**Kick-off: wheeled work light for explosive atmospheres**

Crews who clean tanks, paint ships and work in spray booths need strong light where vapour or dust may ignite. Today they carry in small lamps and work in shadow. We will make a wheeled work light that one person brings in, aims and plugs in. Plan on 2,000 a year.

**Light**
- At least 30,000 lm, able to light two places in different directions at once.
- Each beam aims from 25° below level to 60° above. The light as a whole turns all the way round.
- Aiming needs no tools, and an aimed beam holds against 10 N m.
- One failed light source or its electronics may cost at most a tenth of the light.

**Safety and surroundings**
- Flameproof to IEC 60079-1. Until a test house measures the explosion pressure, take 8 bar, and 12 bar for the proof test.
- Outside surfaces stay under 100 °C in 40 °C air.
- IP67; it is hosed down and left in the rain.

**Supply**
- 120 V, 15 A interlocked outlets (NEMA 5-15), which do the switching, up to 65 m from the work.

**Moving and parking**
- At most 40 kg without the supply cord, and at most 200 N to lift for wheeling.
- Ready for use, it passes a 1,200 mm booth door. It stores in a bay 1,700 mm deep.
- It comes apart without tools to go through a 610 mm round manhole.
- It stands safely on an 8° slope.
- It survives 3 g bumps over sills, and a 200 N shove at lamp height.

**Shop**
We are a general metal and plastics manufacturer, with forging, moulding, sheet, tube, machining, casting, welding, electronics and coating work in house or nearby, and the usual catalogue suppliers.

---

Two requirements pull against each other. A flameproof enclosure wants thick walls and small windows, while the cart may weigh only 40 kg. I settle the lamp first, because the cart only has to carry it.

**Two small windows, not one large one**

At about 140 lm/W, 300 W of LEDs gives 42,000 lm. Cups and glass may take 15%, which leaves about 36,000 lm. I use 24 bought COB emitters at 36 V and 350 mA, 12.6 W each, 302 W in all.

One head with all 24 can't light two places, and it also loses on strength. A window of the same height and twice the length sees about 1.8 times the bending stress. My estimate for a 15 mm toughened borosilicate pane over a 222 x 190 mm opening is 84 MPa at 12 bar, against 120 MPa allowed. The long pane would reach about 150 MPa. So there are two heads of 12 emitters.

Three drivers per lamp would lose 4 emitters of 24 with one failure, or 17%. Six drivers, each feeding two emitters in series, lose 8%.

**Keeping an explosion inside**

Each lamp has two chambers, LEDs in front and drivers behind, joined only by a potted bushing. The driver chamber can then be opened without disturbing the window. The housing is die-cast A380: the fins are only 2.2 mm thick at their front edges, too thin for sand casting. They need draft, and the joint faces need stock for milling. Ribs 5 and 7 mm thick at their crests stiffen the floor between the chambers, and the two middle ones run into a square frame round the bushing.

The bezel holds the glass against 0.8 MPa. Inside its seal lie about 71,000 mm², so the force is 57 kN, or 4.1 kN on each of 14 M8 screws before prying. With prying I estimate 18.6 kN on the worst screw, and 26.2 kN at 12 bar. A4-100 screws yield at 29.3 kN; A2-70 would yield at 16.5 kN and must never be fitted. The bezel itself reaches an estimated 176 MPa at 12 bar. Die-cast A380 yields near 160 MPa, so I choose A356, gravity die cast, solid, 24 mm thick and aged to T6, which yields at 210 MPa.

The flame path is 17 mm at the bezel and 13 mm at the rear cover, both inside the O-rings. Each 2.5 mm O-ring sits in a 2 mm groove, a 20% squeeze. The glass is cemented along its 15 mm edge and at least 9 mm of lip. The driver chamber breathes through a flameproof membrane vent facing down, so a warm lamp hosed with cold water doesn't suck water into that chamber. The LED chamber has no vent and relies on its O-ring and cement.

Each emitter lies on a thermal pad in a milled nest of the housing floor. The heat goes through the floor to the fins, without a fan. I estimate a rise of about 30 K outside.

**Aiming and holding**

Each lamp hangs in a fork between two M10 hand screws, near its centre of mass. A 30 mm fibre washer lies between lamp and upright. A hand torque of 5 N m gives about 5/(0.2 x 0.010) = 2,500 N, and two washers, which bear on only the 20 mm flat of each upright, hold 2 x 2,500 x 0.25 x 0.0102 = 12.7 N m. Three disc springs in series under each head have 1.35 mm of stroke, so half a turn (0.75 mm) loosens the lamp without letting it drop. A wedge on the rim meets the upright at 70° up and 30° down.

The uprights are 25 mm square tube with a 3 mm wall, on a crossbar 50 mm deep. Crush sleeves carry the clamp force through the hollow tubes.

For turning and dismantling, a bolted flange would need tools. I use a spigot of 60.3 mm in a post bored to 61.5 mm, with 156 mm of overlap. A hand screw presses into a groove 13 mm wide and 2 mm deep. Half a turn frees the swivel but keeps the frame captive; two turns let it lift out. The supply cord leaves through a slot in the spigot, above the post.

**A barrow that brakes itself**

Four castors would need brakes set at every stop. Two wheels in front and two rubber-footed legs behind park as soon as the handles go down. The post stands 514 mm behind the axle and the grips 1,347 mm behind it, so lifting takes about 353 x 514/1,347 = 135 N without the cord and its rack.

Both hands hold the grips, so nobody can carry the 11 kg cord as well. It rides on a rack, a 3 mm plate of 318 x 370 mm welded onto the lower rails in front of the post. The 76 m make about 89 turns, a coil of 260 x 420 x 140 mm, which stays 30 mm below the turning lamp frame and its cord. Two 25 mm straps with cam buckles, packed with the cart, pass through slots in the plate and keep the coil off the wheels. Rack and cord weigh 117 N and lie 249 mm behind the axle, which adds 117 x 249/1,347 = 22 N to the lift.

The frame is 25 x 25 x 3 mm 6061-T6 tube, about 6.8 m or 4.8 kg. Steel with a 1.5 mm wall would add about 2.5 kg and could rust inside the tubes. Welding leaves 115 MPa beside the seams. At 3 g, with the cord aboard, each wheel pushes up with about 470 N, while rack and cord press on each rail with 176 N, 265 mm in front of the post. One rail alone would see (470 x 514 - 176 x 265)/1,674 mm³ = 116 MPa, too much. An upper rail and a strut on each side bring my estimate for the frame's worst point to 43 MPa without rack and cord, and to about 43 x 48/36 = 57 MPa with them. The 8 mm post plate takes a 200 N sideways shove at lamp height: 53 N m to each side over 136 x 8 mm gives 37 MPa.

**Making and buying**

Straight tubes are sawn and drilled in jigs. Upper rails and legs are bent at 114 mm, over four tube widths, so that they don't buckle. Plates and masks are laser cut, the post and spigot are turned, and the LED cups are moulded in polycarbonate and mirror-coated. Frames are TIG welded, then powder coated with the sliding and earthing faces masked. Wheels, glass, drivers, glands, seals, junction box, plug, cord and cord straps are bought. The 2,000 a year take 4,000 of each lamp casting; the life and cost of the dies are still to be worked out.

**Order of assembly**

1. Weld and coat both frames; fit grips, feet, wheels and thrust disc.
2. In each housing, fit bushing, connector, pads and emitter boards, then the mask with its cups.
3. Cement the glass into the bezel and screw it on at 18 N m.
4. Wire the drivers in the rear cover, plug it in, fold the leads away and close it at 7 N m.
5. Thread the supply cord through the spigot, wire the junction box on the bench and screw it down.
6. Hang the lamps, lower the frame into the post, fit the plug, and test earth and insulation.

**Check against the brief**

- **30,000 lm:** about 36,000 worked out; to be tested.
- **Two directions:** met for places one above the other, since the lamps tilt separately; missed side by side, since they turn together. Is that enough for the buyer, or must each fork get its own swivel, with more weight?
- **25° down to 60° up, full turn, no tools:** met, with 30° and 70°, and 360°, all by hand screws. The swivel has no stop, so the user must not wind up the cord.
- **Holding 10 N m:** 12.7 N m in tilt. The swivel lock, with 2,500 N at about 29 mm on two faces and a greased friction of 0.1, gives 14.5 N m. Both are worked out; to be tested.
- **One failure, a tenth of the light:** met, 2 emitters of 24.
- **Flameproof, 8 and 12 bar:** missed on my own estimate, still to be tested, and the main risk. The bezel twists on its screws. I estimate that at 8 bar the joint opens for a moment by 0.43 mm at its inner edge and 0.17 mm at the O-ring. The housing's screw lugs begin to yield at their rims, as does the root of the cover's flange. The bezel must become deeper, and the lugs and that root thicker, until the sums show no yielding at 12 bar; that costs weight. The permitted gap applies to the joint at rest, so only the ignition test can show whether a flame gets past while it opens.
- **100 °C:** about 70 °C estimated in 40 °C air; to be tested. Hotter places would need drivers and lamp cords rated for 105 °C.
- **IP67:** to be tested. A380 contains copper, so its coating matters near the sea. Flameproofing covers vapour only; for dust, tightness and surface temperature must also be tested to IEC 60079-31.
- **Supply at 65 m:** met, with a 76 m cord. The light draws about 2.8 A; 2.0 Ω of cord drops 5.6 V, and the drivers work down to 100 V. For wheeling, the cord is strapped to its rack between the rails in front of the post, where it clears the turning lamps and the manhole.
- **40 kg:** met as drawn, 37 kg without cord. The stiffer lamp joints, the outriggers and any separate swivels or lamp plugs may together add 3 kg at most; their weight is still to be worked out.
- **200 N lift:** about 157 N worked out as drawn, with the cord on its rack. At the full 40 kg and with the 11 kg cord it is at most 51 x 9.81 x 514/1,347 = 191 N, if nothing that is still to be added sits behind the post; to be tested.
- **Door and bay:** met, 1,023 mm wide and 1,492 mm long.
- **Manhole, no tools:** to be tried with the cords on. End-on, the cart needs a circle of about 595 mm, so it passes narrowly. The lamp frame goes in one lamp first; it measures about 700 mm from the spigot's foot to the tops of the lamps, so it must be tipped on the way. It weighs about 27 kg, a lift for two, though one person should bring the light in. May two do it here, or must each lamp unplug and lift off by hand?
- **8° slope:** it tips at about 19°, or 16° with the lamps turned along the cart. The feet need a friction of about 0.4; to be tested.
- **3 g and 200 N:** the frames see 57 and 37 MPa against 115 MPa, with the cord aboard. At the full 40 kg and with the cord, 3 g gives about 43 x 51/36 = 61 MPa; to be tested. A free-standing cart misses the shove sideways: its wheels and feet stand about 180 mm from the middle, so it tips at 363 x 180/645, or about 100 N. An outrigger on each side of the post, taken off by hand for the manhole, must reach beyond 200 x 645/363 = 355 mm from the middle; how far, with the lamps turned and the shove aslant, is to be worked out. The axle bolts have at least 71 mm of plain shank, because the bearings, which end 59 mm from the head, would wear on a thread. The forks have no spare width, so the weld jigs must hold it.

The model that follows doesn't yet have the stiffer lamp joints or the outriggers. These two and the buyer's answers on the swivels and the manhole hold up its release.

design.py (build123d, millimetres) builds the pieces and their assembly, and ends with product, the parts list, where each made piece names the folder of its shop programs. Part 1 of 2:

FILE: design.py
"""Twin-head 300 W LED cart light for hazardous places."""

from math import copysign, cos, radians, sin, sqrt, tan

from build123d import *


# Cart. The post stands at x = y = 0, the wheels are toward -y.
TUBE, TUBE_WALL, TUBE_R = 25, 3, 2.5
BEND_R = 114
RAIL_X, LOWER_Z, UPPER_Z, HANDLE_Z = 152.5, 100, 264, 441
NOSE_Y, AXLE_Y, FRONT_Y, STRUT_Y, LEG_Y, HANDLE_Y = -542, -514, -468, -62, 494, 874
RAIL_END = LEG_Y - TUBE / 2
DECK_Z = LOWER_Z + TUBE / 2
CROSS_L = 2 * RAIL_X - TUBE
STRUT_L = UPPER_Z - LOWER_Z - TUBE
VENT_D, VENT_AT = 3, 40  # vents of closed tubes
CAP_T, FOOT_T, FOOT_L, GRIP_L, GRIP_TIGHT = 3, 4, 13, 82, 0.6
PLATE_W, PLATE_FRONT, PLATE_BACK, PLATE_T, DRAIN_D = 318, -46, 90, 8, 8
RACK_FRONT, RACK_BACK, RACK_T, STRAP_X, STRAP_PITCH, STRAP_SLOT_L, STRAP_SLOT_W = -450, -80, 3, 133, 200, 30, 5  # cord rack, with slots for two straps
POST_D, POST_BORE, POST_L = 73, 61.5, 159  # 2 1/2 inch pipe, bored; greased for the spigot
POST_Z = DECK_Z + PLATE_T
LOCK_AT, BOSS_D, BOSS_L, BOSS_SEAT = 112, 20, 24, 33  # swivel lock behind the post
DISC_D, DISC_T, DISC_SCREW = 60, 3, 15  # thrust disc
M5_HOLE, FRAME_WASHER_T = 5.5, 1.2
WHEEL_D, WHEEL_W, WHEEL_RIM, HUB_L, BEARING_D = 200, 50, 160, 56, 32
AXLE_D, AXLE_L, AXLE_THREAD_L, AXLE_HOLE, AXLE_SLEEVE_D, AXLE_WASHER_T = 12, 110, 30, 12.5, 18, 2.5
SLEEVE_L, SLEEVE_WALL, SLEEVE_PLAY = TUBE - TUBE_WALL, 2.5, 0.5  # crush sleeves
HUB_X = RAIL_X + TUBE / 2 + AXLE_WASHER_T

# T-frame
BAR_H, BAR_Y, BAR_Z = 50, -32.5, 312
BAR_TOP = BAR_Z + BAR_H
LAMP_X, PIVOT_Z, UPRIGHT_TOP = 270, 645, 668
SPIGOT_D, SPIGOT_WALL = 60.3, 5.5  # 2 inch pipe, schedule 80
SPIGOT_Z = POST_Z + DISC_T
SPIGOT_L = BAR_TOP - SPIGOT_Z
LEAD_L, LEAD_ANGLE, NECK_W, NECK_DEPTH = 8, 15, 13, 2  # its lead-in, and the groove in which the lock screw keeps it captive
CORD_D, CORD_BEND, SLOT_W, SLOT_L, SLOT_Z = 10, 45, 20, 70, 319  # cord's way out of the spigot
CLIP_X, CLIP_W, CLIP_T, CLIP_LINER, CLIP_SCREW, CLIP_PILOT = -210, 12, 0.8, 1.5, 13, 3.8  # P-clip under the crossbar
CLIP_R = CORD_D / 2 + CLIP_LINER + CLIP_T
DRAIN_AT = TUBE_WALL + DRAIN_D / 2  # the uprights drain through the crossbar
LID_W, LID_L, LID_T = 76, 96, 5
PIVOT_D, PIVOT_HOLE, PIVOT_SLEEVE_D, WASHER_T, SPRING_T, SPRINGS = 10, 10.5, 16, 2, 1.1, 3
STUD_L, THREAD_L, HEAD_D, HEAD_H = 48, 36, 16, 15
HANDLE_D, HANDLE_L, HANDLE_R, HANDLE_AT, HANDLE_HOLE = 9, 96, 3, 8, 9.1
BOX_D, BOX_FRONT, BOX_BACK, BOX_FLOOR, BOX_BORE = 66, -20, 22, -11, 56
BOX_HUB, BOX_STEM, BOX_HUB_D = 47, 53, 28
BOX_LUG_L, BOX_LUG_T, BOX_SCREWS = 45, 8, [(-7.5, 38), (7.5, 38)]  # mounting lug behind the lower hub
BOX_Z = BAR_TOP + BOX_STEM
ENTRY_D, ENTRY_PITCH, GLAND_THREAD, GLAND_H = 20, 1.5, 15, 24  # M20 x 1.5 cord entries

# Lamp; both are alike. x across, y up, the light leaves along +z, and the housing's joint face is z = 0.
LAMP_W, LAMP_H, RIM_R, RIM_T, FRONT, BACK = 384, 356, 12, 3, -1, -49
DRAFT, RIM_DRAFT, CORE_DRAFT, ROOT_R = 1.5, 1, 2.5, 1
FIN_T, FIN_PITCH, SIDE_PITCH, FINS, SIDE_FINS = 2.2, 20.5, 20, 13, 12
FIN_X, FIN_Y = FIN_PITCH * (FINS - 1) / 2, SIDE_PITCH * (SIDE_FINS - 1) / 2
KNOB_D, KNOB_IN = 7, 4.5  # ejector knobs on the fins' ends
CORNER_DEEP, CORNER_WIDE, CORNER_FLOOR, CORNER_RIB = 29, 48, -18, 2.5
PIVOT, PAD_D, PAD_H, FRICTION_D, SPINE_D = -33, 18, 2, 30, 12
TILT_UP, TILT_DOWN, STOP_H, STOP_TOP, STOP_R, STOP_DRAFT = 70, 30, 11, -3, 2, 2  # a wedge on the rim's right side meets the upright
PAD_X, PAD_Y = LAMP_W / 2 + PAD_H, LAMP_H / 2 + PAD_H
MOUNT_X, MOUNT_Y, MOUNT_DEPTH, PIVOT_DEPTH = 143, 128, 9, 19
FORK = PAD_X + WASHER_T + TUBE / 2
BAR_L = 2 * (LAMP_X + FORK) - TUBE
BEZEL_W, BEZEL_H, BEZEL_CUT, BEZEL_T, LOBE_D, SEAT_D, SEAT_Z = 304, 273, 34, 24, 24, 16, 15
BEZEL_SCREW, M8_HOLE, SCREW_PITCH, SIDE_SCREW_PITCH, LUG_D, LUG_DEPTH, BEZEL_TAP = 8, 9, 72, 76, 16, 24, 17
WINDOW_W, WINDOW_H, WINDOW_CUT, BEVEL, BEVEL_DEPTH = 222, 190, 13, 40, 4
POCKET_X, POCKET_Y, POCKET_W, POCKET_L, POCKET_DEPTH = 132, 114, 12.5, 30, 3
POCKET_PITCH, POCKET_SIDE_PITCH, POCKET_PAIR, SLANT_X, SLANT_Y = 36, 38.5, 73.5, 124, 101
GLASS_W, GLASS_H, GLASS_CUT, GLASS_T, GLASS_Z = 244, 208, 18, 15, 0.5
CEMENT_EDGE, CEMENT_T, SEAT_DRAFT = 1.5, 1, 3  # cemented joint, 24 long (IEC 60079-1 asks 10)
RECESS = GLASS_Z + GLASS_T + CEMENT_T
SEAL_IN = 9  # the O-ring lies outside an unbroken flame path of 17 (IEC 60079-1 asks 12.5)
ROOM_W, ROOM_H, ROOM_CUT, WALL, SKIRT, FLOOR = 230, 194, 14, 6, 4.3, -25  # LED chamber
FLOOR_BACK = FLOOR - WALL
RIB_T, MID_RIB_T, RIB_Z = 5, 7, -11  # ribs of its floor
NODE_W, NODE_BORE, NODE_R, NODE_AT = 48, 35, 4, 27.5  # the middle ribs run into the corners of a square frame round the bushing
LED_X, LED_Y, LED_PITCH, LED_SIDE_PITCH = 94.5, 75, 53, 56
BED_D, BED_Z, BOARD_D, BOARD_T, BOARD_SCREW = 29, -24.3, 37, 1.6, 14.5
SOLDER_X, SOLDER_Y, M3_TAP, MASK_TAP, M6_HOLE = 3.5, -14, 4.5, 7, 6.6
COB, COB_T, COB_D = 19, 1, 15.6
NEST_W, NEST_L, HEAT_PAD_T, HEAT_PAD_GAP = 20, 34, 1, 0.8  # the emitter lies on a thermal pad in a nest of the bed
BOARD_Z = BED_Z + HEAT_PAD_GAP + COB_T
CUP_Z, MASK_Z, MASK_T, MASK_X, MASK_Y = BOARD_Z + BOARD_T + 0.5, -7, 1, 68, 52
CUP_D, CUP_FOOT, CUP_H, CUP_FLANGE, CUP_FACETS = 34, COB_D + 1.2, MASK_Z - CUP_Z, 37, 24
BUSH_L, BUSH_HEAD, BUSH_R = 10, 6, 5.5  # potted wire passage
BUSH_Z = FLOOR_BACK + BUSH_L
BOND_X, BOND_Y = -26, -22  # the housing's own earth screw
LINK_Y, LINK_W, LINK_H, LINK_PITCH, LINK_SCREW = 40, 24, 15, 5, 36  # plug connector between drivers and boards

# Rear cover with the drivers, z = 0 on its joint face
COVER_W, COVER_H, COVER_T, COVER_X, COVER_Y, COVER_TAP = 236, 200, 7, 110, 92, 11
TUB_W, TUB_H, TUB_R, TUB_WALL, TUB_FLOOR, TUB_BACK = 176, 140, 8, 4.5, -50, -55  # leaves a flame path of 13 inside the O-ring
RING_W, RING_H, RING_R, RING_CORD, GROOVE_W, GROOVE_DEPTH = 205, 169, 16, 2.5, 3, 2
COVER_FINS, COVER_FIN_H = 11, 18
ENTRY_X, ENTRY_Y, ENTRY_Z, SPOT_D = 27, -TUB_H / 2 - 8, -33, 30
BREATHER_D, BREATHER_H, BREATHER_BORE, BREATHER_PORT = 22, 14, 10, 3  # in the second entry, low and facing down
DRIVER_L, DRIVER_W, DRIVER_H, DRIVER_LUG, DRIVER_SCREWS, DRIVER_PITCH, DRIVER_Y, DRIVER_TAP = 104, 27, 30, 1.5, 96, 28, 14, 6
STRIP_Y, STRIP_PITCH, STRIP_W, STRIP_H, STRIP_SEAT, STRIP_SCREW, STRIP_TAP, CLAMP_PITCH = -52, 10, 21, 15, 7.4, 19, 6, 5
EARTH_X, EARTH_Z, EARTH_TAP, TAG_T, TAG_D, LOCK_T = 56, TUB_FLOOR + 8, 7, 1.6, 4.2, 0.9
FOLD_X, FOLD_Z, FOLD_R = 42, -10.5, 7.5  # the leads from cover to housing lie folded and tied over the drivers, so that the cover lifts off for wiring

# Supply cord on the floor
COIL_X, COIL_Y, PLUG_X, PLUG_Y, PLUG_D, PLUG_L = -452, -8, -729, -170, 45, 100
COIL_LAYERS = [(126, 252), (252, 126), (124, 256), (254, 124), (124, 250), (242, 126), (130, 230), (212, 140)]

SIDES = (-1, 1)
UP = (Align.CENTER, Align.CENTER, Align.MIN)
DOWN = (Align.CENTER, Align.CENTER, Align.MAX)
FLIP = Rot(180, 0, 0)
BAR_DRAINS = [BAR_L / 2 + s * (LAMP_X - FORK) for s in SIDES]
BEZEL_SPOTS = [(k * SCREW_PITCH, s * BEZEL_H / 2) for s in SIDES for k in (-1.5, -0.5, 0.5, 1.5)]
BEZEL_SPOTS += [(s * BEZEL_W / 2, k * SIDE_SCREW_PITCH) for s in SIDES for k in (-1, 0, 1)]
COVER_SPOTS = [(k * LED_PITCH, s * COVER_Y) for s in SIDES for k in (-1, 0, 1)]
COVER_SPOTS += [(s * COVER_X, k * LED_SIDE_PITCH) for s in SIDES for k in (-1, 0, 1)]
MASK_SPOTS = [(s * MASK_X, t * MASK_Y) for s in SIDES for t in SIDES]
LED_HALF = [Pos(k * LED_PITCH, LED_Y) for k in (-1.5, -0.5, 0.5, 1.5)] + [Pos(LED_X, k * LED_SIDE_PITCH) * Rot(0, 0, -90) for k in (0.5, -0.5)]
LEDS = [Rot(0, 0, turn) * led for turn in (0, 180) for led in LED_HALF]
QUARTER_LEDS = LED_HALF[2:5]
LED_SPOTS = [tuple(led.position)[:2] for led in LEDS]
BOARD_SPOTS = [tuple((led * Pos(s * BOARD_SCREW, 0)).position)[:2] for led in LEDS for s in SIDES]
DRIVER_XS = [(k - 2.5) * DRIVER_PITCH for k in range(6)]
DRIVER_SPOTS = [(x, DRIVER_Y + s * DRIVER_SCREWS / 2) for x in DRIVER_XS for s in SIDES]
STRIP_SPOTS = [(s * STRIP_SCREW, STRIP_Y) for s in SIDES]
LINK_SPOTS = [(s * LINK_SCREW, LINK_Y) for s in SIDES]
ENTRY_PADS = [Pos(s * ENTRY_X, ENTRY_Y, ENTRY_Z) * Rot(90, 0, 0) for s in SIDES]
PIVOT_PADS = [Plane((s * PAD_X, 0, PIVOT), z_dir=(s, 0, 0)) for s in SIDES]
MOUNT_PADS = [Plane((s * PAD_X, t * MOUNT_Y, PIVOT), z_dir=(s, 0, 0)) for s in SIDES for t in SIDES]
MOUNT_PADS += [Plane((s * MOUNT_X, -PAD_Y, PIVOT), z_dir=(0, -1, 0)) for s in SIDES]
PLAIN_PAD = Plane((0, -PAD_Y, PIVOT), z_dir=(0, -1, 0))


def level(z):
    return Plane.XY.offset(z)


def lean(height, angle):
    """How far a drafted face leans over this height."""
    return abs(height) * tan(radians(angle))


def octagon(width, height, cut, grow=0, mode=Mode.ADD):
    """A rectangle with cut corners, grown evenly all round."""
    x, y, c = width / 2 + grow, height / 2 + grow, cut + (2 - sqrt(2)) * grow
    Polygon((x, y - c), (x - c, y), (c - x, y), (-x, y - c), (-x, c - y), (c - x, -y), (x - c, -y), (x, c - y), align=None, mode=mode)


def sink(depth, angle, mode=Mode.ADD):
    """Extrudes the last sketch downward, narrowing by the draft angle."""
    upward = extrude(amount=abs(depth), taper=angle, mode=Mode.PRIVATE)
    add(upward.mirror(level(min(corner.Z for corner in upward.vertices()))), mode=mode)


def posts(spots, tip_d, foot, tip, angle=CORE_DRAFT, mode=Mode.ADD):
    """Drafted round posts or cores, from the level foot to the level tip."""
    with Locations(*[Pos(x, y, foot) * Rot(180 * (tip < foot), 0, 0) for x, y in spots]):
        Cone(tip_d / 2 + lean(tip - foot, angle), tip_d / 2, abs(tip - foot), align=UP, mode=mode)


def lying_at(z, shapes):
    return shapes.filter_by(Plane.XY).filter_by_position(Axis.Z, z - 0.01, z + 0.01)


def blend(z, radius=ROOT_R):
    """Rounds the inside corners that the last feature left at this level."""
    fillet(lying_at(z, edges(Select.LAST)), radius)


def holes(spots, d, mouth, end):
    """Plain or tapped holes along z."""
    with Locations(*[(x, y, min(mouth, end)) for x, y in spots]):
        Cylinder(d / 2, abs(end - mouth), align=UP, mode=Mode.SUBTRACT)


def turned(*outline):
    """A piece revolved about z from (radius, z) corners."""
    with BuildPart() as piece:
        with BuildSketch(Plane.XZ):
            Polygon(*outline, align=None)
        revolve(axis=Axis.Z)
    return piece.part


def ring(outside, bore, length):
    return turned((bore / 2, 0), (outside / 2, 0), (outside / 2, length), (bore / 2, length))


# ---------------------------------------------------------------- cart and T-frame

def tube_section(height=TUBE):
    RectangleRounded(TUBE, height, TUBE_R)
    Rectangle(TUBE - 2 * TUBE_WALL, height - 2 * TUBE_WALL, mode=Mode.SUBTRACT)


def vented_tube(length, height=TUBE):
    """Along z, with a vent in the wall toward -y."""
    with BuildPart() as tube:
        with BuildSketch():
            tube_section(height)
        extrude(amount=length)
        with Locations(Pos(0, 0, VENT_AT) * Rot(90, 0, 0)):
            Cylinder(VENT_D / 2, height, align=UP, mode=Mode.SUBTRACT)
    return tube.part


def sleeved_tube(length, at, hole, sleeve_d):
    """Along z, with a bolt hole toward +x and the crush sleeve's way in toward -x."""
    with BuildPart() as tube:
        with BuildSketch():
            tube_section()
        extrude(amount=length)
        with Locations(Plane.YZ * Pos(0, at)):
            Cylinder(hole / 2, TUBE, align=UP, mode=Mode.SUBTRACT)
            Cylinder((sleeve_d + SLEEVE_PLAY) / 2, TUBE, align=DOWN, mode=Mode.SUBTRACT)
    return tube.part


def bent_tube(rise, run):
    """Rises along z and bends toward +y."""
    with BuildPart() as tube:
        with BuildLine(Plane.YZ):
            FilletPolyline((0, 0), (0, rise), (run, rise), radius=BEND_R)
        with BuildSketch():
            tube_section()
        sweep()
    return tube.part


def make_lower_rail():
    return sleeved_tube(RAIL_END - NOSE_Y, AXLE_Y - NOSE_Y, AXLE_HOLE, AXLE_SLEEVE_D)


def make_upper_rail():
    with BuildPart() as rail:
        add(bent_tube(UPPER_Z - DECK_Z, RAIL_END - FRONT_Y))
        with Locations((0, RAIL_END - FRONT_Y - VENT_AT, UPPER_Z - DECK_Z)):
            Cylinder(VENT_D / 2, TUBE, align=DOWN, mode=Mode.SUBTRACT)
    return rail.part


def make_leg():
    return bent_tube(HANDLE_Z - FOOT_T, HANDLE_Y - LEG_Y)


def make_cross_tube():
    return vented_tube(CROSS_L)


def make_strut():
    return vented_tube(STRUT_L)


def make_crossbar():
    with BuildPart() as bar:
        add(vented_tube(BAR_L, BAR_H))
        with Locations(Pos(0, 0, BAR_L / 2 + CLIP_X) * Rot(90, 0, 0)):
            Cylinder(CLIP_PILOT / 2, BAR_H, align=UP, mode=Mode.SUBTRACT)
        with Locations(*[Pos(0, 0, at) * Rot(90, 0, 0) for at in BAR_DRAINS]):  # drains under the inner uprights
            Cylinder(DRAIN_D / 2, BAR_H, mode=Mode.SUBTRACT)
    return bar.part


def make_outer_upright():
    with BuildPart() as upright:
        add(sleeved_tube(UPRIGHT_TOP - BAR_Z, PIVOT_Z - BAR_Z, PIVOT_HOLE, PIVOT_SLEEVE_D))
        with Locations(Plane.YZ * Pos(0, DRAIN_AT)):  # drain into the crossbar's end
            Cylinder(DRAIN_D / 2, TUBE, align=UP, mode=Mode.SUBTRACT)
    return upright.part


def make_inner_upright():
    return sleeved_tube(UPRIGHT_TOP - BAR_TOP, PIVOT_Z - BAR_TOP, PIVOT_HOLE, PIVOT_SLEEVE_D)


def make_end_cap():
    with BuildPart() as cap:
        with BuildSketch():
            RectangleRounded(TUBE - 2, TUBE - 2, TUBE_R)  # set in for the bead
        extrude(amount=CAP_T)
    return cap.part


def make_post_plate():
    with BuildPart() as plate:
        with BuildSketch():
            with Locations((0, (PLATE_FRONT + PLATE_BACK) / 2)):
                RectangleRounded(PLATE_W, PLATE_BACK - PLATE_FRONT, 3)
            Circle(DRAIN_D / 2, mode=Mode.SUBTRACT)  # drain
        extrude(amount=PLATE_T)
        holes([(DISC_SCREW, 0)], M5_HOLE, 0, PLATE_T)
    return plate.part


def make_cord_rack():
    """The coiled supply cord is strapped to it for wheeling; the strap slots drain it."""
    with BuildPart() as rack:
        with BuildSketch():
            with Locations((0, (RACK_FRONT + RACK_BACK) / 2)):
                RectangleRounded(PLATE_W, RACK_BACK - RACK_FRONT, 3)
                with GridLocations(2 * STRAP_X, STRAP_PITCH, 2, 2):
                    SlotOverall(STRAP_SLOT_L, STRAP_SLOT_W, rotation=90, mode=Mode.SUBTRACT)
        extrude(amount=RACK_T)
    return rack.part


def make_post():
    with BuildPart() as post:
        add(ring(POST_D, POST_BORE, POST_L))
        chamfer(post.faces().sort_by(Axis.Z)[-1].edges(), 1)
        with Locations(Pos(0, 0, LOCK_AT) * Rot(-90, 0, 0)):
            Cylinder((PIVOT_D + 1) / 2, POST_D, align=UP, mode=Mode.SUBTRACT)
        with Locations(Pos(0, BOSS_SEAT, LOCK_AT) * Rot(-90, 0, 0)):
            Cylinder((BOSS_D + SLEEVE_PLAY) / 2, BOSS_L, align=UP, mode=Mode.SUBTRACT)  # seat of the boss
    return post.part


def make_lock_boss():
    with BuildPart() as boss:
        add(ring(BOSS_D, PIVOT_D, BOSS_L))
        chamfer(boss.faces().sort_by(Axis.Z)[-1].outer_wire().edges(), 1)
    return boss.part


def make_thrust_disc():
    """Screwed to the bare plate, it bears the spigot's bare foot and so earths the cart (IEC 60598-1, 7.2.2)."""
    with BuildPart() as disc:
        add(ring(DISC_D, DRAIN_D, DISC_T))
        holes([(DISC_SCREW, 0)], 5, 0, DISC_T)
    return disc.part


def make_spigot():
    r, bore, neck = SPIGOT_D / 2, SPIGOT_D / 2 - SPIGOT_WALL, LOCK_AT - DISC_T
    groove = [(r, neck - NECK_W / 2), (r - NECK_DEPTH, neck - NECK_W / 2), (r - NECK_DEPTH, neck + NECK_W / 2), (r, neck + NECK_W / 2)]
    with BuildPart() as spigot:
        add(turned((bore, 0), (r - lean(LEAD_L, LEAD_ANGLE), 0), (r, LEAD_L), *groove, (r, SPIGOT_L), (bore, SPIGOT_L)))
        with Locations((0, BAR_Y, SPIGOT_L)):
            Box(SPIGOT_D, TUBE, BAR_H, align=DOWN, mode=Mode.SUBTRACT)  # notch for the crossbar
        with BuildSketch(Plane.XZ):  # the cord leaves through it in a wide bend
            with Locations((0, SLOT_Z - SPIGOT_Z)):
                SlotOverall(SLOT_L, SLOT_W, rotation=90)
        extrude(amount=-SPIGOT_D, mode=Mode.SUBTRACT)
    return spigot.part

def make_spigot_lid():
    """The junction box is screwed to it; the box's gland passes the hole with the cord in it."""
    with BuildPart() as lid:
        with BuildSketch():
            with Locations((0, (LID_L - LID_W) / 2)):
                SlotOverall(LID_L, LID_W, rotation=90)
        extrude(amount=LID_T)
        holes([(0, 0)], BOX_HUB_D + SLEEVE_PLAY, 0, LID_T)
        holes(BOX_SCREWS, M5_HOLE, 0, LID_T)
    return lid.part


def make_axle_sleeve():
    return ring(AXLE_SLEEVE_D, AXLE_SLEEVE_D - 2 * SLEEVE_WALL, SLEEVE_L)


def make_pivot_sleeve():
    return ring(PIVOT_SLEEVE_D, PIVOT_SLEEVE_D - 2 * SLEEVE_WALL, SLEEVE_L)


def make_hand_screw():
    with BuildPart() as screw:
        Cylinder(HEAD_D / 2, HEAD_H, align=UP)
        chamfer(screw.edges().sort_by(Axis.Z)[-1], 1)
        Cylinder(PIVOT_D / 2, STUD_L, align=DOWN)
        chamfer(screw.edges().sort_by(Axis.Z)[0], 1)
        with Locations(Pos(0, 0, HANDLE_AT) * Rot(0, 90, 0)):
            Cylinder(HANDLE_HOLE / 2, HEAD_D, mode=Mode.SUBTRACT)
    return screw.part


def make_handle_bar():
    with BuildPart() as bar:
        Cylinder(HANDLE_D / 2, HANDLE_L)
        fillet(bar.edges().filter_by(GeomType.CIRCLE), HANDLE_R)
    return bar.part


# ---------------------------------------------------------------- lamp

def corner_field(inset):
    """The corner between the last fins and the chamber."""
    x, y, a, b = LAMP_W / 2, LAMP_H / 2, FIN_X + inset, FIN_Y + inset
    diagonal = (BEZEL_W + BEZEL_H) / 2 - BEZEL_CUT + 2 * inset - 1
    Polygon((a, diagonal - a), (diagonal - b, b), (x, b), (x, y), (a, y), align=None)


def corner_square(size, radius, mode=Mode.ADD):
    with Locations((LAMP_W / 2, LAMP_H / 2)):
        RectangleRounded(2 * size, 2 * size, radius, mode=mode)


def rim_outline(inset, mode=Mode.ADD):
    RectangleRounded(LAMP_W - 2 * inset, LAMP_H - 2 * inset, RIM_R - inset, mode=mode)


def quarter(spots):
    return [(x, y) for x, y in spots if x >= 0 and y >= 0]

def housing_quarter():
    """The features of the quarter toward +x and +y, without holes. The die parts at the rim's back edge."""
    depth, root = FRONT - BACK, FIN_T + 2 * lean(FRONT - BACK, DRAFT)
    columns = [k * FIN_PITCH for k in range(FINS // 2 + 1)]
    rows = [(k + 0.5) * SIDE_PITCH for k in range(SIDE_FINS // 2)]
    lugs = quarter(BEZEL_SPOTS)
    with BuildPart() as body:
        with BuildSketch(level(BACK)):  # rim
            rim_outline(-lean(depth, RIM_DRAFT))
        extrude(amount=depth, taper=RIM_DRAFT)
        with BuildSketch(level(FRONT)):
            rim_outline(RIM_T)
        sink(depth, DRAFT, Mode.SUBTRACT)
        with BuildSketch(level(BACK)):  # chamber, with a lug for each bezel screw
            octagon(BEZEL_W, BEZEL_H, BEZEL_CUT, lean(BACK, DRAFT))
        extrude(amount=-BACK, taper=DRAFT)
        posts(lugs, LUG_D, BACK, 0, DRAFT)
        posts([(BEZEL_W / 2, 0)], SIDE_PITCH + 1, BACK, 0, DRAFT)
        posts([(FIN_X - 4, BEZEL_H / 2 - 2), (BEZEL_W / 2 - 6, FIN_Y - 2)], KNOB_D, BACK, FRONT, DRAFT)  # blunt the corners of the last slots
        with BuildSketch(level(BACK)):  # fins
            with Locations(*[(x, LAMP_H / 4) for x in columns]):
                Rectangle(root, LAMP_H / 2 - 1)
        extrude(amount=depth, taper=DRAFT)
        with BuildSketch(level(BACK)):
            with Locations(*[(LAMP_W / 4, y) for y in rows]):
                Rectangle(LAMP_W / 2 - 1, root)
        extrude(amount=depth, taper=DRAFT)
        posts([(columns[k], LAMP_H / 2 - KNOB_IN) for k in (1, 2, 3, 4, 6)] + [(LAMP_W / 2 - KNOB_IN, rows[k]) for k in (2, 5)], KNOB_D, BACK, FRONT, DRAFT)
        posts([(LAMP_W / 2 - KNOB_IN, rows[0])], KNOB_D - 3, BACK, FRONT, 0.75)  # slimmer beside the pivot boss
        with BuildSketch(level(BACK)):  # corner block with three nested pockets
            corner_field(0)
            rim_outline(1, Mode.INTERSECT)
        extrude(amount=depth)
        with BuildSketch(level(FRONT)):
            corner_square(CORNER_DEEP, RIM_R)
            rim_outline(RIM_T, Mode.INTERSECT)
        sink(depth - SKIRT, DRAFT, Mode.SUBTRACT)
        blend(BACK + SKIRT)
        with BuildSketch(level(FRONT)):
            corner_field(FIN_T / 2)
            corner_square(CORNER_WIDE + CORNER_RIB, RIM_R + 2 * CORNER_RIB, Mode.SUBTRACT)
            corner_square(CORNER_WIDE, RIM_R + CORNER_RIB)
            corner_square(CORNER_DEEP + CORNER_RIB, RIM_R + CORNER_RIB, Mode.SUBTRACT)
            rim_outline(RIM_T, Mode.INTERSECT)
        sink(CORNER_FLOOR - FRONT, CORE_DRAFT, Mode.SUBTRACT)
        blend(CORNER_FLOOR)
        with BuildSketch(level(BACK)):  # cored from behind
            corner_field(FIN_T)
            corner_square(CORNER_DEEP + CORNER_RIB, RIM_R + CORNER_RIB, Mode.SUBTRACT)
            rim_outline(RIM_T, Mode.INTERSECT)
        extrude(amount=CORNER_FLOOR - SKIRT - BACK, taper=CORE_DRAFT, mode=Mode.SUBTRACT)
        with BuildSketch(Plane.YZ):  # pivot boss between the middle fins
            with Locations((0, PIVOT)):
                Circle(SIDE_PITCH / 2)
                Rectangle(SIDE_PITCH, PIVOT - BACK, align=(Align.CENTER, Align.MAX))
        extrude(amount=LAMP_W / 2 - 1)
        with BuildSketch(Plane.XZ):  # round spine of the middle fin
            with Locations((0, PIVOT)):
                Circle(SPINE_D / 2)
            Polygon(*[(s * (SPINE_D / 2 + lean(z - PIVOT, DRAFT)), z) for s, z in ((1, BACK), (1, PIVOT), (-1, PIVOT), (-1, BACK))], align=None)
        extrude(amount=1 - LAMP_H / 2)
        with BuildSketch(level(BACK)):  # cored from behind
            with Locations((0, (LAMP_H + BEZEL_H) / 4 - 1)):
                RectangleRounded(SPINE_D / 2, (LAMP_H - BEZEL_H) / 2 - 2 * RIM_T, 2)
        extrude(amount=PIVOT + 3 - BACK, taper=CORE_DRAFT, mode=Mode.SUBTRACT)
        for length, top in ((24, PIVOT + 5), (44, PIVOT - 8)):  # cored from behind
            with BuildSketch(level(BACK)):
                with Locations((BEZEL_W / 2 - 9 + length / 2, 0)):
                    RectangleRounded(length, 16.5, 2)
            extrude(amount=top - BACK, taper=CORE_DRAFT, mode=Mode.SUBTRACT)
        with BuildSketch(level(BACK)):  # the back is cored out under the flange
            octagon(BEZEL_W, BEZEL_H, BEZEL_CUT, lean(BACK, DRAFT) - SKIRT)
        extrude(amount=-WALL - BACK, taper=DRAFT, mode=Mode.SUBTRACT)
        blend(-WALL)
        posts(lugs, LUG_D - 1, -WALL, -LUG_DEPTH, 1)
        posts(lugs, LUG_D - 2 * SKIRT + 1, BACK, -LUG_DEPTH, mode=Mode.SUBTRACT)
        with BuildSketch(level(-WALL)):  # ribs lead the heat from the LED chamber to the fins
            with Locations(*[(x, BEZEL_H / 4) for x in columns[:-1]]):
                Rectangle(root, BEZEL_H / 2 - SKIRT / 2)
        sink(FLOOR + 1, CORE_DRAFT)
        with BuildSketch(level(-WALL)):
            with Locations(*[(BEZEL_W / 4, y) for y in rows[1:-2]]):
                Rectangle(BEZEL_W / 2 - SKIRT / 2, root)
        sink(FLOOR + 1, CORE_DRAFT)
        with BuildSketch(level(-WALL)):  # LED chamber
            octagon(ROOM_W, ROOM_H, ROOM_CUT, WALL)
        sink(FLOOR_BACK + WALL, CORE_DRAFT)
        with BuildSketch():
            octagon(ROOM_W, ROOM_H, ROOM_CUT)
        sink(FLOOR, 2, Mode.SUBTRACT)
        blend(FLOOR)
        posts(quarter(LED_SPOTS), BED_D, FLOOR, BOARD_Z, 10)
        posts(quarter(BOARD_SPOTS), 7, FLOOR, BOARD_Z)
        posts(quarter(MASK_SPOTS), 7, FLOOR, MASK_Z)
        posts(quarter(COVER_SPOTS), 12, FLOOR, RIB_Z)
        with BuildSketch(level(FLOOR)) as ribs:  # ribs between the beds bear an explosion in either chamber
            with GridLocations(2 * LED_PITCH, 1, 2, 1):
                Rectangle(RIB_T + 2 * lean(RIB_Z - FLOOR, CORE_DRAFT), ROOM_H + 4)
            Rectangle(ROOM_W + 4, MID_RIB_T + 2 * lean(RIB_Z - FLOOR, CORE_DRAFT))
            Rectangle(MID_RIB_T + 2 * lean(RIB_Z - FLOOR, CORE_DRAFT), ROOM_H + 4)
            Rectangle(NODE_W, NODE_W, rotation=45)
            fillet([corner for corner in ribs.vertices() if Vector(corner).length < ROOM_H / 2], NODE_R)
        extrude(amount=RIB_Z - FLOOR, taper=CORE_DRAFT)
        with BuildSketch(level(RIB_Z)):
            RectangleRounded(NODE_BORE, NODE_BORE, NODE_R, rotation=45)
        sink(FLOOR - RIB_Z, CORE_DRAFT, Mode.SUBTRACT)
        posts([(0, 0)], ENTRY_D + 8, FLOOR, BUSH_Z)
        posts([(0, NODE_AT), (NODE_AT, 0), (LED_PITCH, 0)], 3, FLOOR_BACK, RIB_Z - WALL, mode=Mode.SUBTRACT)  # the ribs' junctions are cored from behind
    return body.part


def whole_housing(part):
    with BuildPart() as whole:
        add(part)
        split(bisect_by=Plane.YZ)
        split(bisect_by=Plane.ZX)
        mirror(about=Plane.YZ)
        mirror(about=Plane.ZX)
        with Locations(*MOUNT_PADS, PLAIN_PAD):
            Cone(PAD_D / 2 + 1, PAD_D / 2, PAD_H + 1, align=DOWN)
        with Locations(*PIVOT_PADS):
            Cone(FRICTION_D / 2 + 0.5, FRICTION_D / 2, PAD_H + 1, align=DOWN)
        flank = TUBE / 2 - lean(1 + PAD_H + WASHER_T + TUBE_R, STOP_DRAFT)
        with BuildSketch(Plane.YZ * Pos(0, PIVOT, LAMP_W / 2 - 1)) as stop:  # a flank lies on the upright at each end of the tilt
            Rectangle(LAMP_H, STOP_TOP - PIVOT, align=(Align.CENTER, Align.MIN))
            for angle in (TILT_UP, -TILT_DOWN):
                with Locations(Rot(0, 0, angle) * Pos(0, flank)):
                    Rectangle(LAMP_H, LAMP_H, align=(Align.CENTER, Align.MIN), mode=Mode.INTERSECT)
            fillet(stop.vertices(), STOP_R)
        extrude(amount=STOP_H + 1, taper=STOP_DRAFT)
        posts(LINK_SPOTS, 9, FLOOR, FLOOR + 7)
        posts([(BOND_X, BOND_Y)], 10, FLOOR, FLOOR + 7)
    return whole.part


def nests(stock=0, draft=0):
    """The emitters' nests in the beds of the quarter: cast with stock and draft, then milled square."""
    with BuildPart() as room:
        with BuildSketch(level(BOARD_Z + stock)):
            with Locations(*QUARTER_LEDS):
                SlotOverall(NEST_L - 2 * stock, NEST_W - 2 * stock, rotation=90)
        sink(BOARD_Z - BED_Z, draft)
    return room.part


def make_housing():
    with BuildPart() as tapped:
        add(housing_quarter())
        add(nests(), mode=Mode.SUBTRACT)
        holes(quarter(BEZEL_SPOTS), BEZEL_SCREW, 0, -BEZEL_TAP)
        holes(quarter(BOARD_SPOTS), 3, BOARD_Z, BOARD_Z - M3_TAP)
        holes(quarter(MASK_SPOTS), 3, MASK_Z, MASK_Z - MASK_TAP)
        holes(quarter(COVER_SPOTS), 6, FLOOR_BACK, FLOOR_BACK + COVER_TAP)
        holes([(0, 0)], ENTRY_D, FLOOR_BACK, BUSH_Z)
    with BuildPart() as housing:
        add(whole_housing(tapped.part))
        with Locations(*PIVOT_PADS):
            Cylinder(PIVOT_D / 2, PIVOT_DEPTH, align=DOWN, mode=Mode.SUBTRACT)
        with Locations(*MOUNT_PADS):
            Cylinder(3, MOUNT_DEPTH, align=DOWN, mode=Mode.SUBTRACT)
        holes([(BOND_X, BOND_Y)], 4, FLOOR_BACK, FLOOR_BACK + EARTH_TAP)
        holes(LINK_SPOTS, 3, FLOOR_BACK, FLOOR_BACK + STRIP_TAP)
    return housing.part


def glass_seat():
    """The room for glass and cement behind the bezel's lip."""
    with BuildPart() as seat:
        with BuildSketch():
            octagon(GLASS_W, GLASS_H, GLASS_CUT, CEMENT_EDGE + lean(RECESS, SEAT_DRAFT))
        extrude(amount=RECESS, taper=SEAT_DRAFT)
        fillet(lying_at(RECESS, seat.edges()), 2)
    return seat.part


def seal_outline(grow=0):
    """What the bezel's O-ring runs round."""
    with BuildSketch() as outline:
        octagon(BEZEL_W, BEZEL_H, BEZEL_CUT, grow - SEAL_IN)
        fillet(outline.vertices(), RING_R + grow)
    return outline.sketch


def bezel_body():
    """A solid frame, so that its flame path is unbroken; without holes and groove. The die parts at the joint face."""
    with BuildPart() as bezel:
        with BuildSketch():
            octagon(BEZEL_W, BEZEL_H, BEZEL_CUT, lean(BEZEL_T, 2))
        extrude(amount=BEZEL_T, taper=2)
        posts(BEZEL_SPOTS, LOBE_D, 0, BEZEL_T, 2)
        with BuildSketch(level(BEZEL_T)):  # bevelled window
            octagon(WINDOW_W, WINDOW_H, WINDOW_CUT, lean(BEVEL_DEPTH, BEVEL))
        sink(BEVEL_DEPTH, BEVEL, Mode.SUBTRACT)
        with BuildSketch(level(BEZEL_T - BEVEL_DEPTH)):
            octagon(WINDOW_W, WINDOW_H, WINDOW_CUT)
        sink(BEZEL_T - BEVEL_DEPTH, SEAT_DRAFT, Mode.SUBTRACT)
        add(glass_seat(), mode=Mode.SUBTRACT)
        with BuildSketch(level(BEZEL_T)):  # pockets
            with GridLocations(1, 2 * POCKET_Y, 1, 2):
                SlotOverall(POCKET_L + POCKET_PITCH, POCKET_W)
            with GridLocations(2 * POCKET_PAIR, 2 * POCKET_Y, 2, 2), GridLocations(POCKET_PITCH, 1, 2, 1):
                SlotOverall(POCKET_L, POCKET_W)
            with GridLocations(2 * POCKET_X, POCKET_SIDE_PITCH, 2, 4):
                SlotOverall(POCKET_L, POCKET_W, rotation=90)
            with Locations(*[Pos(s * SLANT_X, t * SLANT_Y) * Rot(0, 0, -45 * s * t) for s in SIDES for t in SIDES]):
                SlotOverall(POCKET_L + 3, POCKET_W)
        sink(POCKET_DEPTH, 10, Mode.SUBTRACT)
        blend(BEZEL_T - POCKET_DEPTH, 2)
    return bezel.part


def make_bezel():
    with BuildPart() as bezel:
        add(bezel_body())
        extrude(seal_outline(GROOVE_W / 2) - seal_outline(-GROOVE_W / 2), amount=GROOVE_DEPTH, mode=Mode.SUBTRACT)
        holes(BEZEL_SPOTS, SEAT_D, SEAT_Z, BEZEL_T)
        holes(BEZEL_SPOTS, M8_HOLE, 0, SEAT_Z)
    return bezel.part


def make_mask():
    with BuildPart() as mask:
        with BuildSketch() as outline:
            octagon(ROOM_W, ROOM_H, ROOM_CUT, -1)
            fillet(outline.vertices(), 10)
            with Locations(*LEDS):
                Circle(CUP_D / 2 + 0.25, mode=Mode.SUBTRACT)
            with Locations(*MASK_SPOTS):
                Circle(1.8, mode=Mode.SUBTRACT)
        extrude(amount=MASK_T)
    return mask.part


def make_reflector():
    """Glued behind the mask by its flange, it hangs just clear of the emitter."""
    mouth, foot, top = CUP_D / 2, CUP_FOOT / 2, CUP_H + MASK_T + 0.5
    with BuildPart() as cup:
        add(turned((0, 0), (foot + 1.5, 0), (foot + 5.6, 5), (mouth - 0.4, CUP_H - 1.2), (CUP_FLANGE / 2, CUP_H - 1.2), (CUP_FLANGE / 2, CUP_H), (mouth, CUP_H), (mouth, top), (0, top)))
        for z, radius in ((0, foot), (2.5, foot + 2.3), (5, foot + 4.2), (8, foot + 5.7), (10.5, foot + 6.7), (top, mouth - 1)):
            with BuildSketch(level(z)):
                RegularPolygon(radius, CUP_FACETS)
        loft(ruled=True, mode=Mode.SUBTRACT)
    return cup.part


def make_led_board():
    """A ring that carries the emitter's contacts and clamps it onto the housing."""
    with BuildPart() as board:
        add(ring(BOARD_D, CUP_FOOT, BOARD_T))
        holes([(s * BOARD_SCREW, 0) for s in SIDES], 3.2, 0, BOARD_T)
    return board.part


def cover_body():
    """The rear cover without its holes and groove. It parts at the joint face."""
    fin_foot = FIN_T + 2 * lean(COVER_FIN_H, CORE_DRAFT)
    with BuildPart() as body:
        with BuildSketch():
            RectangleRounded(COVER_W, COVER_H, RING_R + 8)
        sink(COVER_T, 2)
        with BuildSketch(level(-COVER_T)):
            RectangleRounded(TUB_W + 2 * TUB_WALL, TUB_H + 2 * TUB_WALL, TUB_R + TUB_WALL)
        sink(TUB_BACK + COVER_T, DRAFT)
        fillet(lying_at(-COVER_T, body.faces())[0].inner_wires()[0].edges(), ROOT_R)
        with BuildSketch(level(-COVER_T)):  # pads of the two cord entries
            with Locations(*[(s * ENTRY_X, ENTRY_Y + 4) for s in SIDES]):
                RectangleRounded(SPOT_D + 10, 10.4, 3)
        sink(TUB_BACK + COVER_T, RIM_DRAFT)
        with BuildSketch():
            RectangleRounded(TUB_W, TUB_H, TUB_R)
        sink(TUB_FLOOR, DRAFT, Mode.SUBTRACT)
        blend(TUB_FLOOR, 2)
        with BuildSketch(level(TUB_BACK)):
            with GridLocations(DRIVER_PITCH / 2, 1, COVER_FINS, 1):
                SlotOverall(TUB_H - 2 * TUB_WALL, fin_foot, rotation=90)
        sink(COVER_FIN_H, CORE_DRAFT)
        blend(TUB_BACK)
        posts(DRIVER_SPOTS + STRIP_SPOTS, 8.5, TUB_BACK, TUB_BACK - 7, 4)
        posts([(EARTH_X, STRIP_Y)], 8.5, TUB_FLOOR, EARTH_Z)
    return body.part


def make_rear_cover():
    with BuildPart() as cover:
        add(cover_body())
        with BuildSketch():
            RectangleRounded(RING_W + GROOVE_W, RING_H + GROOVE_W, RING_R + GROOVE_W / 2)
            RectangleRounded(RING_W - GROOVE_W, RING_H - GROOVE_W, RING_R - GROOVE_W / 2, mode=Mode.SUBTRACT)
        extrude(amount=-GROOVE_DEPTH, mode=Mode.SUBTRACT)
        holes(COVER_SPOTS, M6_HOLE, 0, -COVER_T)
        holes(DRIVER_SPOTS, 3, TUB_FLOOR, TUB_FLOOR - DRIVER_TAP)
        holes(STRIP_SPOTS, 3, TUB_FLOOR, TUB_FLOOR - STRIP_TAP)
        holes([(EARTH_X, STRIP_Y)], 4, EARTH_Z, EARTH_Z - EARTH_TAP)
        with Locations(*ENTRY_PADS):
            Cylinder(SPOT_D / 2, 3, align=UP, mode=Mode.SUBTRACT)
            Cylinder(ENTRY_D / 2, GLAND_THREAD, align=DOWN, mode=Mode.SUBTRACT)
    return cover.part


# ---------------------------------------------------------------- bought parts

def hexagon(flats, z, height, mode=Mode.ADD):
    with BuildSketch(level(z)) as outline:
        RegularPolygon(flats / 2, 6, major_radius=False)
    extrude(outline.sketch, amount=height, mode=mode)


def socket_screw(d, length, head_d, head_h, key):
    with BuildPart() as screw:
        Cylinder(head_d / 2, head_h, align=UP)
        chamfer(screw.edges().sort_by(Axis.Z)[-1], 0.5)
        Cylinder(d / 2, length, align=DOWN)
        hexagon(key, head_h, -0.55 * head_h, Mode.SUBTRACT)
    return screw.part


def pan_screw(d, length, head_d, head_h):
    with BuildPart() as screw:
        Cylinder(head_d / 2, head_h, align=UP)
        fillet(screw.edges().sort_by(Axis.Z)[-1], head_h / 2)
        Cylinder(d / 2, length, align=DOWN)
        with Locations((0, 0, head_h)), PolarLocations(0, 2, angular_range=180):
            Box(d, d / 5, head_h, mode=Mode.SUBTRACT)
    return screw.part

def make_axle_bolt():
    with BuildPart() as bolt:
        hexagon(18, 0, 7.5)
        Cylinder(AXLE_D / 2, AXLE_L, align=DOWN)
    return bolt.part


def make_axle_nut():
    with BuildPart() as nut:
        hexagon(18, 0, 10.8)
        with Locations((0, 0, 10.8)):
            Cone(8.45, 7.2, 3.6, align=UP)
        holes([(0, 0)], AXLE_D, 0, 14.4)
    return nut.part


def make_wheel_centre():
    rim, side, hub = WHEEL_RIM / 2, WHEEL_W / 2 - 1, HUB_L / 2 - 1
    half = [(BEARING_D / 2, hub), (28, hub), (31, 7), (rim - 14, 7), (rim - 10, side), (rim, side)]
    with BuildPart() as centre:
        add(turned(*[(r, -z) for r, z in half], *half[::-1]))
        with Locations((40, 0, 7)):  # grease nipple
            Cylinder(3, 12, align=UP)
    return centre.part


def make_wheel_tread():
    rim, side, r = WHEEL_RIM / 2, WHEEL_W / 2, WHEEL_D / 2
    with BuildPart() as tread:
        with BuildSketch(Plane.XZ) as section:
            with BuildLine():
                Polyline((r - 3, side - 4), (rim + 4, side), (rim, side - 1), (rim, 1 - side), (rim + 4, -side), (r - 3, 4 - side))
                ThreePointArc((r - 3, 4 - side), (r, 0), (r - 3, side - 4))
            make_face()
            fillet(section.vertices().group_by(Axis.X)[-1], 5)
        revolve(axis=Axis.Z)
    return tread.part


def make_wheel_bearings():
    half = [(AXLE_D / 2, HUB_L / 2), (9.2, HUB_L / 2), (9.2, HUB_L / 2 - 1.5), (BEARING_D / 2, HUB_L / 2 - 1.5)]
    return turned(*[(r, -z) for r, z in half], *half[::-1])


def make_grip():
    """A soft sleeve, stretched over the tube, with three rings inside."""
    with BuildPart() as grip:
        with BuildSketch(level(-GRIP_L)):
            RectangleRounded(TUBE + 3, TUBE + 3, TUBE_R + 1.5)
        extrude(amount=GRIP_L + 4)
        fillet(grip.faces().sort_by(Axis.Z)[-1].edges(), 2)
        with BuildSketch():
            RectangleRounded(TUBE - GRIP_TIGHT, TUBE - GRIP_TIGHT, TUBE_R)
        extrude(amount=-GRIP_L, mode=Mode.SUBTRACT)
        with BuildSketch(*[level(-k * GRIP_L / 4) for k in (1, 2, 3)]):
            RectangleRounded(TUBE, TUBE, TUBE_R)
            RectangleRounded(TUBE - 2 * GRIP_TIGHT, TUBE - 2 * GRIP_TIGHT, TUBE_R, mode=Mode.SUBTRACT)
        extrude(amount=2)
    return grip.part

def make_foot():
    bore = TUBE - 2 * TUBE_WALL
    with BuildPart() as foot:
        with BuildSketch():
            RectangleRounded(TUBE, TUBE, TUBE_R)
        extrude(amount=FOOT_T)
        fillet(foot.faces().sort_by(Axis.Z)[-1].edges(), 1.6)
        Box(bore - 2.4, bore - 2.4, FOOT_L, align=DOWN)
        with Locations(*[(0, 0, -k * FOOT_L / 4.6) for k in (1, 2, 3, 4)]):
            Box(bore + GRIP_TIGHT, bore + GRIP_TIGHT, 0.9, align=UP)
        Box(bore - 5.6, bore - 5.6, FOOT_L, align=DOWN, mode=Mode.SUBTRACT)
    return foot.part


def make_glass():
    with BuildPart() as glass:
        with BuildSketch():
            octagon(GLASS_W, GLASS_H, GLASS_CUT)
        extrude(amount=GLASS_T)
    return glass.part


def make_window_cement():
    """Fills the seat round the glass's edge and between the glass and the lip."""
    with BuildPart() as cement:
        add(glass_seat())
        split(bisect_by=level(GLASS_Z))
        add(Pos(0, 0, GLASS_Z) * make_glass(), mode=Mode.SUBTRACT)
        with BuildSketch():
            octagon(WINDOW_W, WINDOW_H, WINDOW_CUT)
        extrude(amount=RECESS, mode=Mode.SUBTRACT)
    return cement.part


def make_thermal_pad():
    with BuildPart() as pad:
        Box(COB, COB, HEAT_PAD_T)
    return pad.part


def make_emitter():
    with BuildPart() as emitter:
        Box(COB, COB, COB_T, align=UP)
        Cylinder(COB_D / 2, COB_T + 0.7, align=UP)
    return emitter.part


def make_seal(outline):
    path = outline.wire()
    with BuildPart() as seal:
        with BuildSketch(Plane(path @ 0, z_dir=path % 0)):
            Circle(RING_CORD / 2)
        sweep(path=path)
    return seal.part


def make_driver():
    with BuildPart() as driver:
        Box(DRIVER_W, DRIVER_L - 18, DRIVER_H, align=UP)
        fillet(driver.edges().filter_by(Axis.Z), 2)
        Box(16, DRIVER_L, DRIVER_LUG, align=UP)
        holes([(0, s * DRIVER_SCREWS / 2) for s in SIDES], 3.4, 0, DRIVER_LUG)
    return driver.part


def make_line_bushing():
    with BuildPart() as bushing:
        hexagon(24, 0, BUSH_HEAD)
        Cylinder(ENTRY_D / 2, BUSH_L, align=DOWN)
        with PolarLocations(BUSH_R, 12, 15):
            Cylinder(0.9, 3 * BUSH_L, mode=Mode.SUBTRACT)  # the wires are cast in
    return bushing.part


def make_terminal_strip():
    """Three poles of eight spring clamps, one for each wire."""
    with BuildPart() as strip:  # body, bars and springs as one piece
        Box(3 * STRIP_PITCH, STRIP_W, STRIP_H, align=UP)
        Box(2 * STRIP_SCREW + 8, 10, STRIP_SEAT, align=UP)
        with Locations((0, 0, STRIP_H)), GridLocations(CLAMP_PITCH, CLAMP_PITCH, 6, 4):
            Cylinder(1.6, 10, align=DOWN, mode=Mode.SUBTRACT)
        holes([(s * STRIP_SCREW, 0) for s in SIDES], 3.2, 0, STRIP_SEAT)
    return strip.part


def make_led_connector():
    with BuildPart() as connector:  # socket and plug as one piece
        Box(12 * LINK_PITCH, LINK_W, LINK_H, align=UP)
        Box(2 * LINK_SCREW + 8, 10, STRIP_SEAT, align=UP)
        with GridLocations(LINK_PITCH, LINK_W, 12, 2), Locations(Pos(0, 0, LINK_H / 2) * Rot(90, 0, 0)):
            Cylinder(1.3, 14, mode=Mode.SUBTRACT)
        holes([(s * LINK_SCREW, 0) for s in SIDES], 3.2, 0, STRIP_SEAT)
    return connector.part


def make_cord_clip():
    """The cord runs along y, the screw stands at +x."""
    with BuildPart() as clip:  # band and rubber lining as one piece
        with BuildSketch(Plane.XZ):
            Rectangle(CLIP_SCREW + 6, 2 * CLIP_T, align=(Align.MIN, Align.MIN))
            with Locations((0, CLIP_R)):
                Circle(CLIP_R)
                Circle(CORD_D / 2, mode=Mode.SUBTRACT)
        extrude(amount=CLIP_W / 2, both=True)
        fillet(clip.edges().filter_by(Axis.Z).group_by(Axis.X)[-1], 0.4 * CLIP_W)
        holes([(CLIP_SCREW, 0)], 5.3, 0, 2 * CLIP_T)
    return clip.part


def make_earth_tag():
    with BuildPart() as tag:
        with BuildSketch():
            Circle(4)
            Rectangle(4.1, 8, align=(Align.MIN, Align.CENTER))
            Circle(2.15, mode=Mode.SUBTRACT)
        extrude(amount=TAG_T)
        with BuildSketch(Plane.YZ.offset(4) * Pos(0, TAG_T / 2)):
            RectangleRounded(8, TAG_T, 0.3)
        with BuildSketch(Plane.YZ.offset(7) * Pos(0, TAG_D / 2)):
            RectangleRounded(TAG_D, TAG_D, 2)
        loft()
        with Locations(Plane.YZ * Pos(0, TAG_D / 2, 7)):
            add(ring(TAG_D, 2.6, 7))
    return tag.part


def make_gland():
    with BuildPart() as gland:  # body, seals, clamp and nut as one piece
        add(turned((0, -GLAND_THREAD), (ENTRY_D / 2, -GLAND_THREAD), (ENTRY_D / 2, 16), (11.5, 16), (11, 21), (8, GLAND_H), (0, GLAND_H)))
        hexagon(24, 0, 6)
        hexagon(24, 7, 9)
        holes([(0, 0)], CORD_D + 0.2, -GLAND_THREAD, GLAND_H)
    return gland.part


def make_breather():
    """Air passes the bore, a sintered flame arrester and a membrane, and leaves by four ports under the cap."""
    with BuildPart() as breather:  # body, arrester, membrane and cap as one piece
        Cylinder(ENTRY_D / 2, GLAND_THREAD, align=DOWN)
        Cylinder(BREATHER_D / 2, BREATHER_H, align=UP)
        chamfer(breather.edges().sort_by(Axis.Z)[-1], 1)
        hexagon(24, 0, 6)
        holes([(0, 0)], BREATHER_BORE, -GLAND_THREAD, 0)
        with PolarLocations(0, 2, angular_range=180), Locations(Plane.YZ * Pos(0, BREATHER_H - 1.5 * BREATHER_PORT)):
            Cylinder(BREATHER_PORT / 2, 2 * BREATHER_D, mode=Mode.SUBTRACT)
    return breather.part


BOX_HUBS = [Rot(0, 0, turn) * Rot(0, 90, 0) * Pos(0, 0, length) for turn, length in ((180, BOX_HUB), (0, BOX_HUB), (-90, BOX_STEM))]
BOX_LUG = [Pos(x, LID_T - BOX_STEM, z) * Rot(90, 0, 0) for x, z in BOX_SCREWS]
BOX_STRIP, BOX_EARTH = Pos(0, 0, BOX_FLOOR), Pos(-10, 18, BOX_FLOOR + 2)


def make_junction_box():
    """Its flat back is toward -z, the lid toward +z, the third hub toward -y."""
    with BuildPart() as box:
        with Locations((0, 0, BOX_FRONT)):
            Cylinder(BOX_D / 2, BOX_BACK - BOX_FRONT, align=UP)
        fillet(box.edges().sort_by(Axis.Z)[0], 1.5)
        with Locations((0, LID_T - BOX_STEM)):
            Box(BOX_HUB_D - 1, BOX_LUG_T, BOX_LUG_L, align=(Align.CENTER, Align.MIN, Align.MIN))
        with Locations(*BOX_LUG):
            Cylinder(2.5, BOX_LUG_T, align=DOWN, mode=Mode.SUBTRACT)
        with Locations(*BOX_HUBS):
            Cylinder(BOX_HUB_D / 2, BOX_HUB, align=DOWN)
            Cylinder(ENTRY_D / 2, BOX_HUB, align=DOWN, mode=Mode.SUBTRACT)
        holes([(0, 0)], BOX_BORE, BOX_BACK, BOX_FLOOR)
        with Locations(BOX_EARTH):
            Cylinder(4.5, 2, align=DOWN)
            Cylinder(2, EARTH_TAP, align=DOWN, mode=Mode.SUBTRACT)
        holes([(s * STRIP_SCREW, 0) for s in SIDES], 3, BOX_FLOOR, BOX_FLOOR - STRIP_TAP)
    return box.part


def make_box_lid():
    with BuildPart() as lid:
        add(turned((0, 0), (BOX_BORE / 2 - 4, 0), (BOX_BORE / 2 - 4, -9), (BOX_BORE / 2, -9), (BOX_BORE / 2, 0), (BOX_D / 2, 0), (BOX_D / 2, 4), (BOX_D / 2 - 3, 6), (0, 6)))
        hexagon(24, 6, 5)
    return lid.part


def make_plug_shell():
    r = PLUG_D / 2
    return turned((r - 5, 0), (r - 2, 0), (r - 2, 22), (r, 24), (r, 32), (r - 2, 34), (r - 2, 44), (r, 46), (r, 70), (13, 82), (13, PLUG_L), (CORD_D / 2 + 0.1, PLUG_L), (CORD_D / 2 + 0.1, 30), (r - 5, 30))


def make_plug_insert():
    with BuildPart() as insert:
        Cylinder(PLUG_D / 2 - 5, 29, align=UP)
    return insert.part


def make_plug_contacts():
    with BuildPart() as contacts:  # NEMA 5-15P
        with Locations((-6.35, 4), (6.35, 4)):
            Box(1.5, 6.35, 17.5, align=DOWN)
        with Locations((0, -7.9)):
            Cylinder(2.4, 20.6, align=DOWN)
        with PolarLocations(15, 3, 90):  # screws of the insert
            Cylinder(2, 1, align=DOWN)
    return contacts.part


# ---------------------------------------------------------------- places

def facing(x, y, z, way, across=(0, 0, 1)):
    """A place whose z axis points along way, and its x axis along across."""
    return Plane((x, y, z), x_dir=across, z_dir=way).location


LAMPS = [Pos(s * LAMP_X, BAR_Y, PIVOT_Z) * Rot(90, 0, 0) * Pos(0, 0, -PIVOT) for s in SIDES]
COVERS = [lamp * Pos(0, 0, FLOOR_BACK) for lamp in LAMPS]
BOX = facing(0, 0, BOX_Z, (0, 1, 0), (-1, 0, 0))
STRIP, LINK = Pos(0, STRIP_Y, TUB_FLOOR), Pos(0, LINK_Y) * FLIP
EARTH = Pos(EARTH_X, STRIP_Y, EARTH_Z) * Rot(0, 0, 180)
STRIPS = [cover * STRIP for cover in COVERS] + [BOX * BOX_STRIP]
BOND = Pos(BOND_X, BOND_Y) * FLIP * Rot(0, 0, 90)
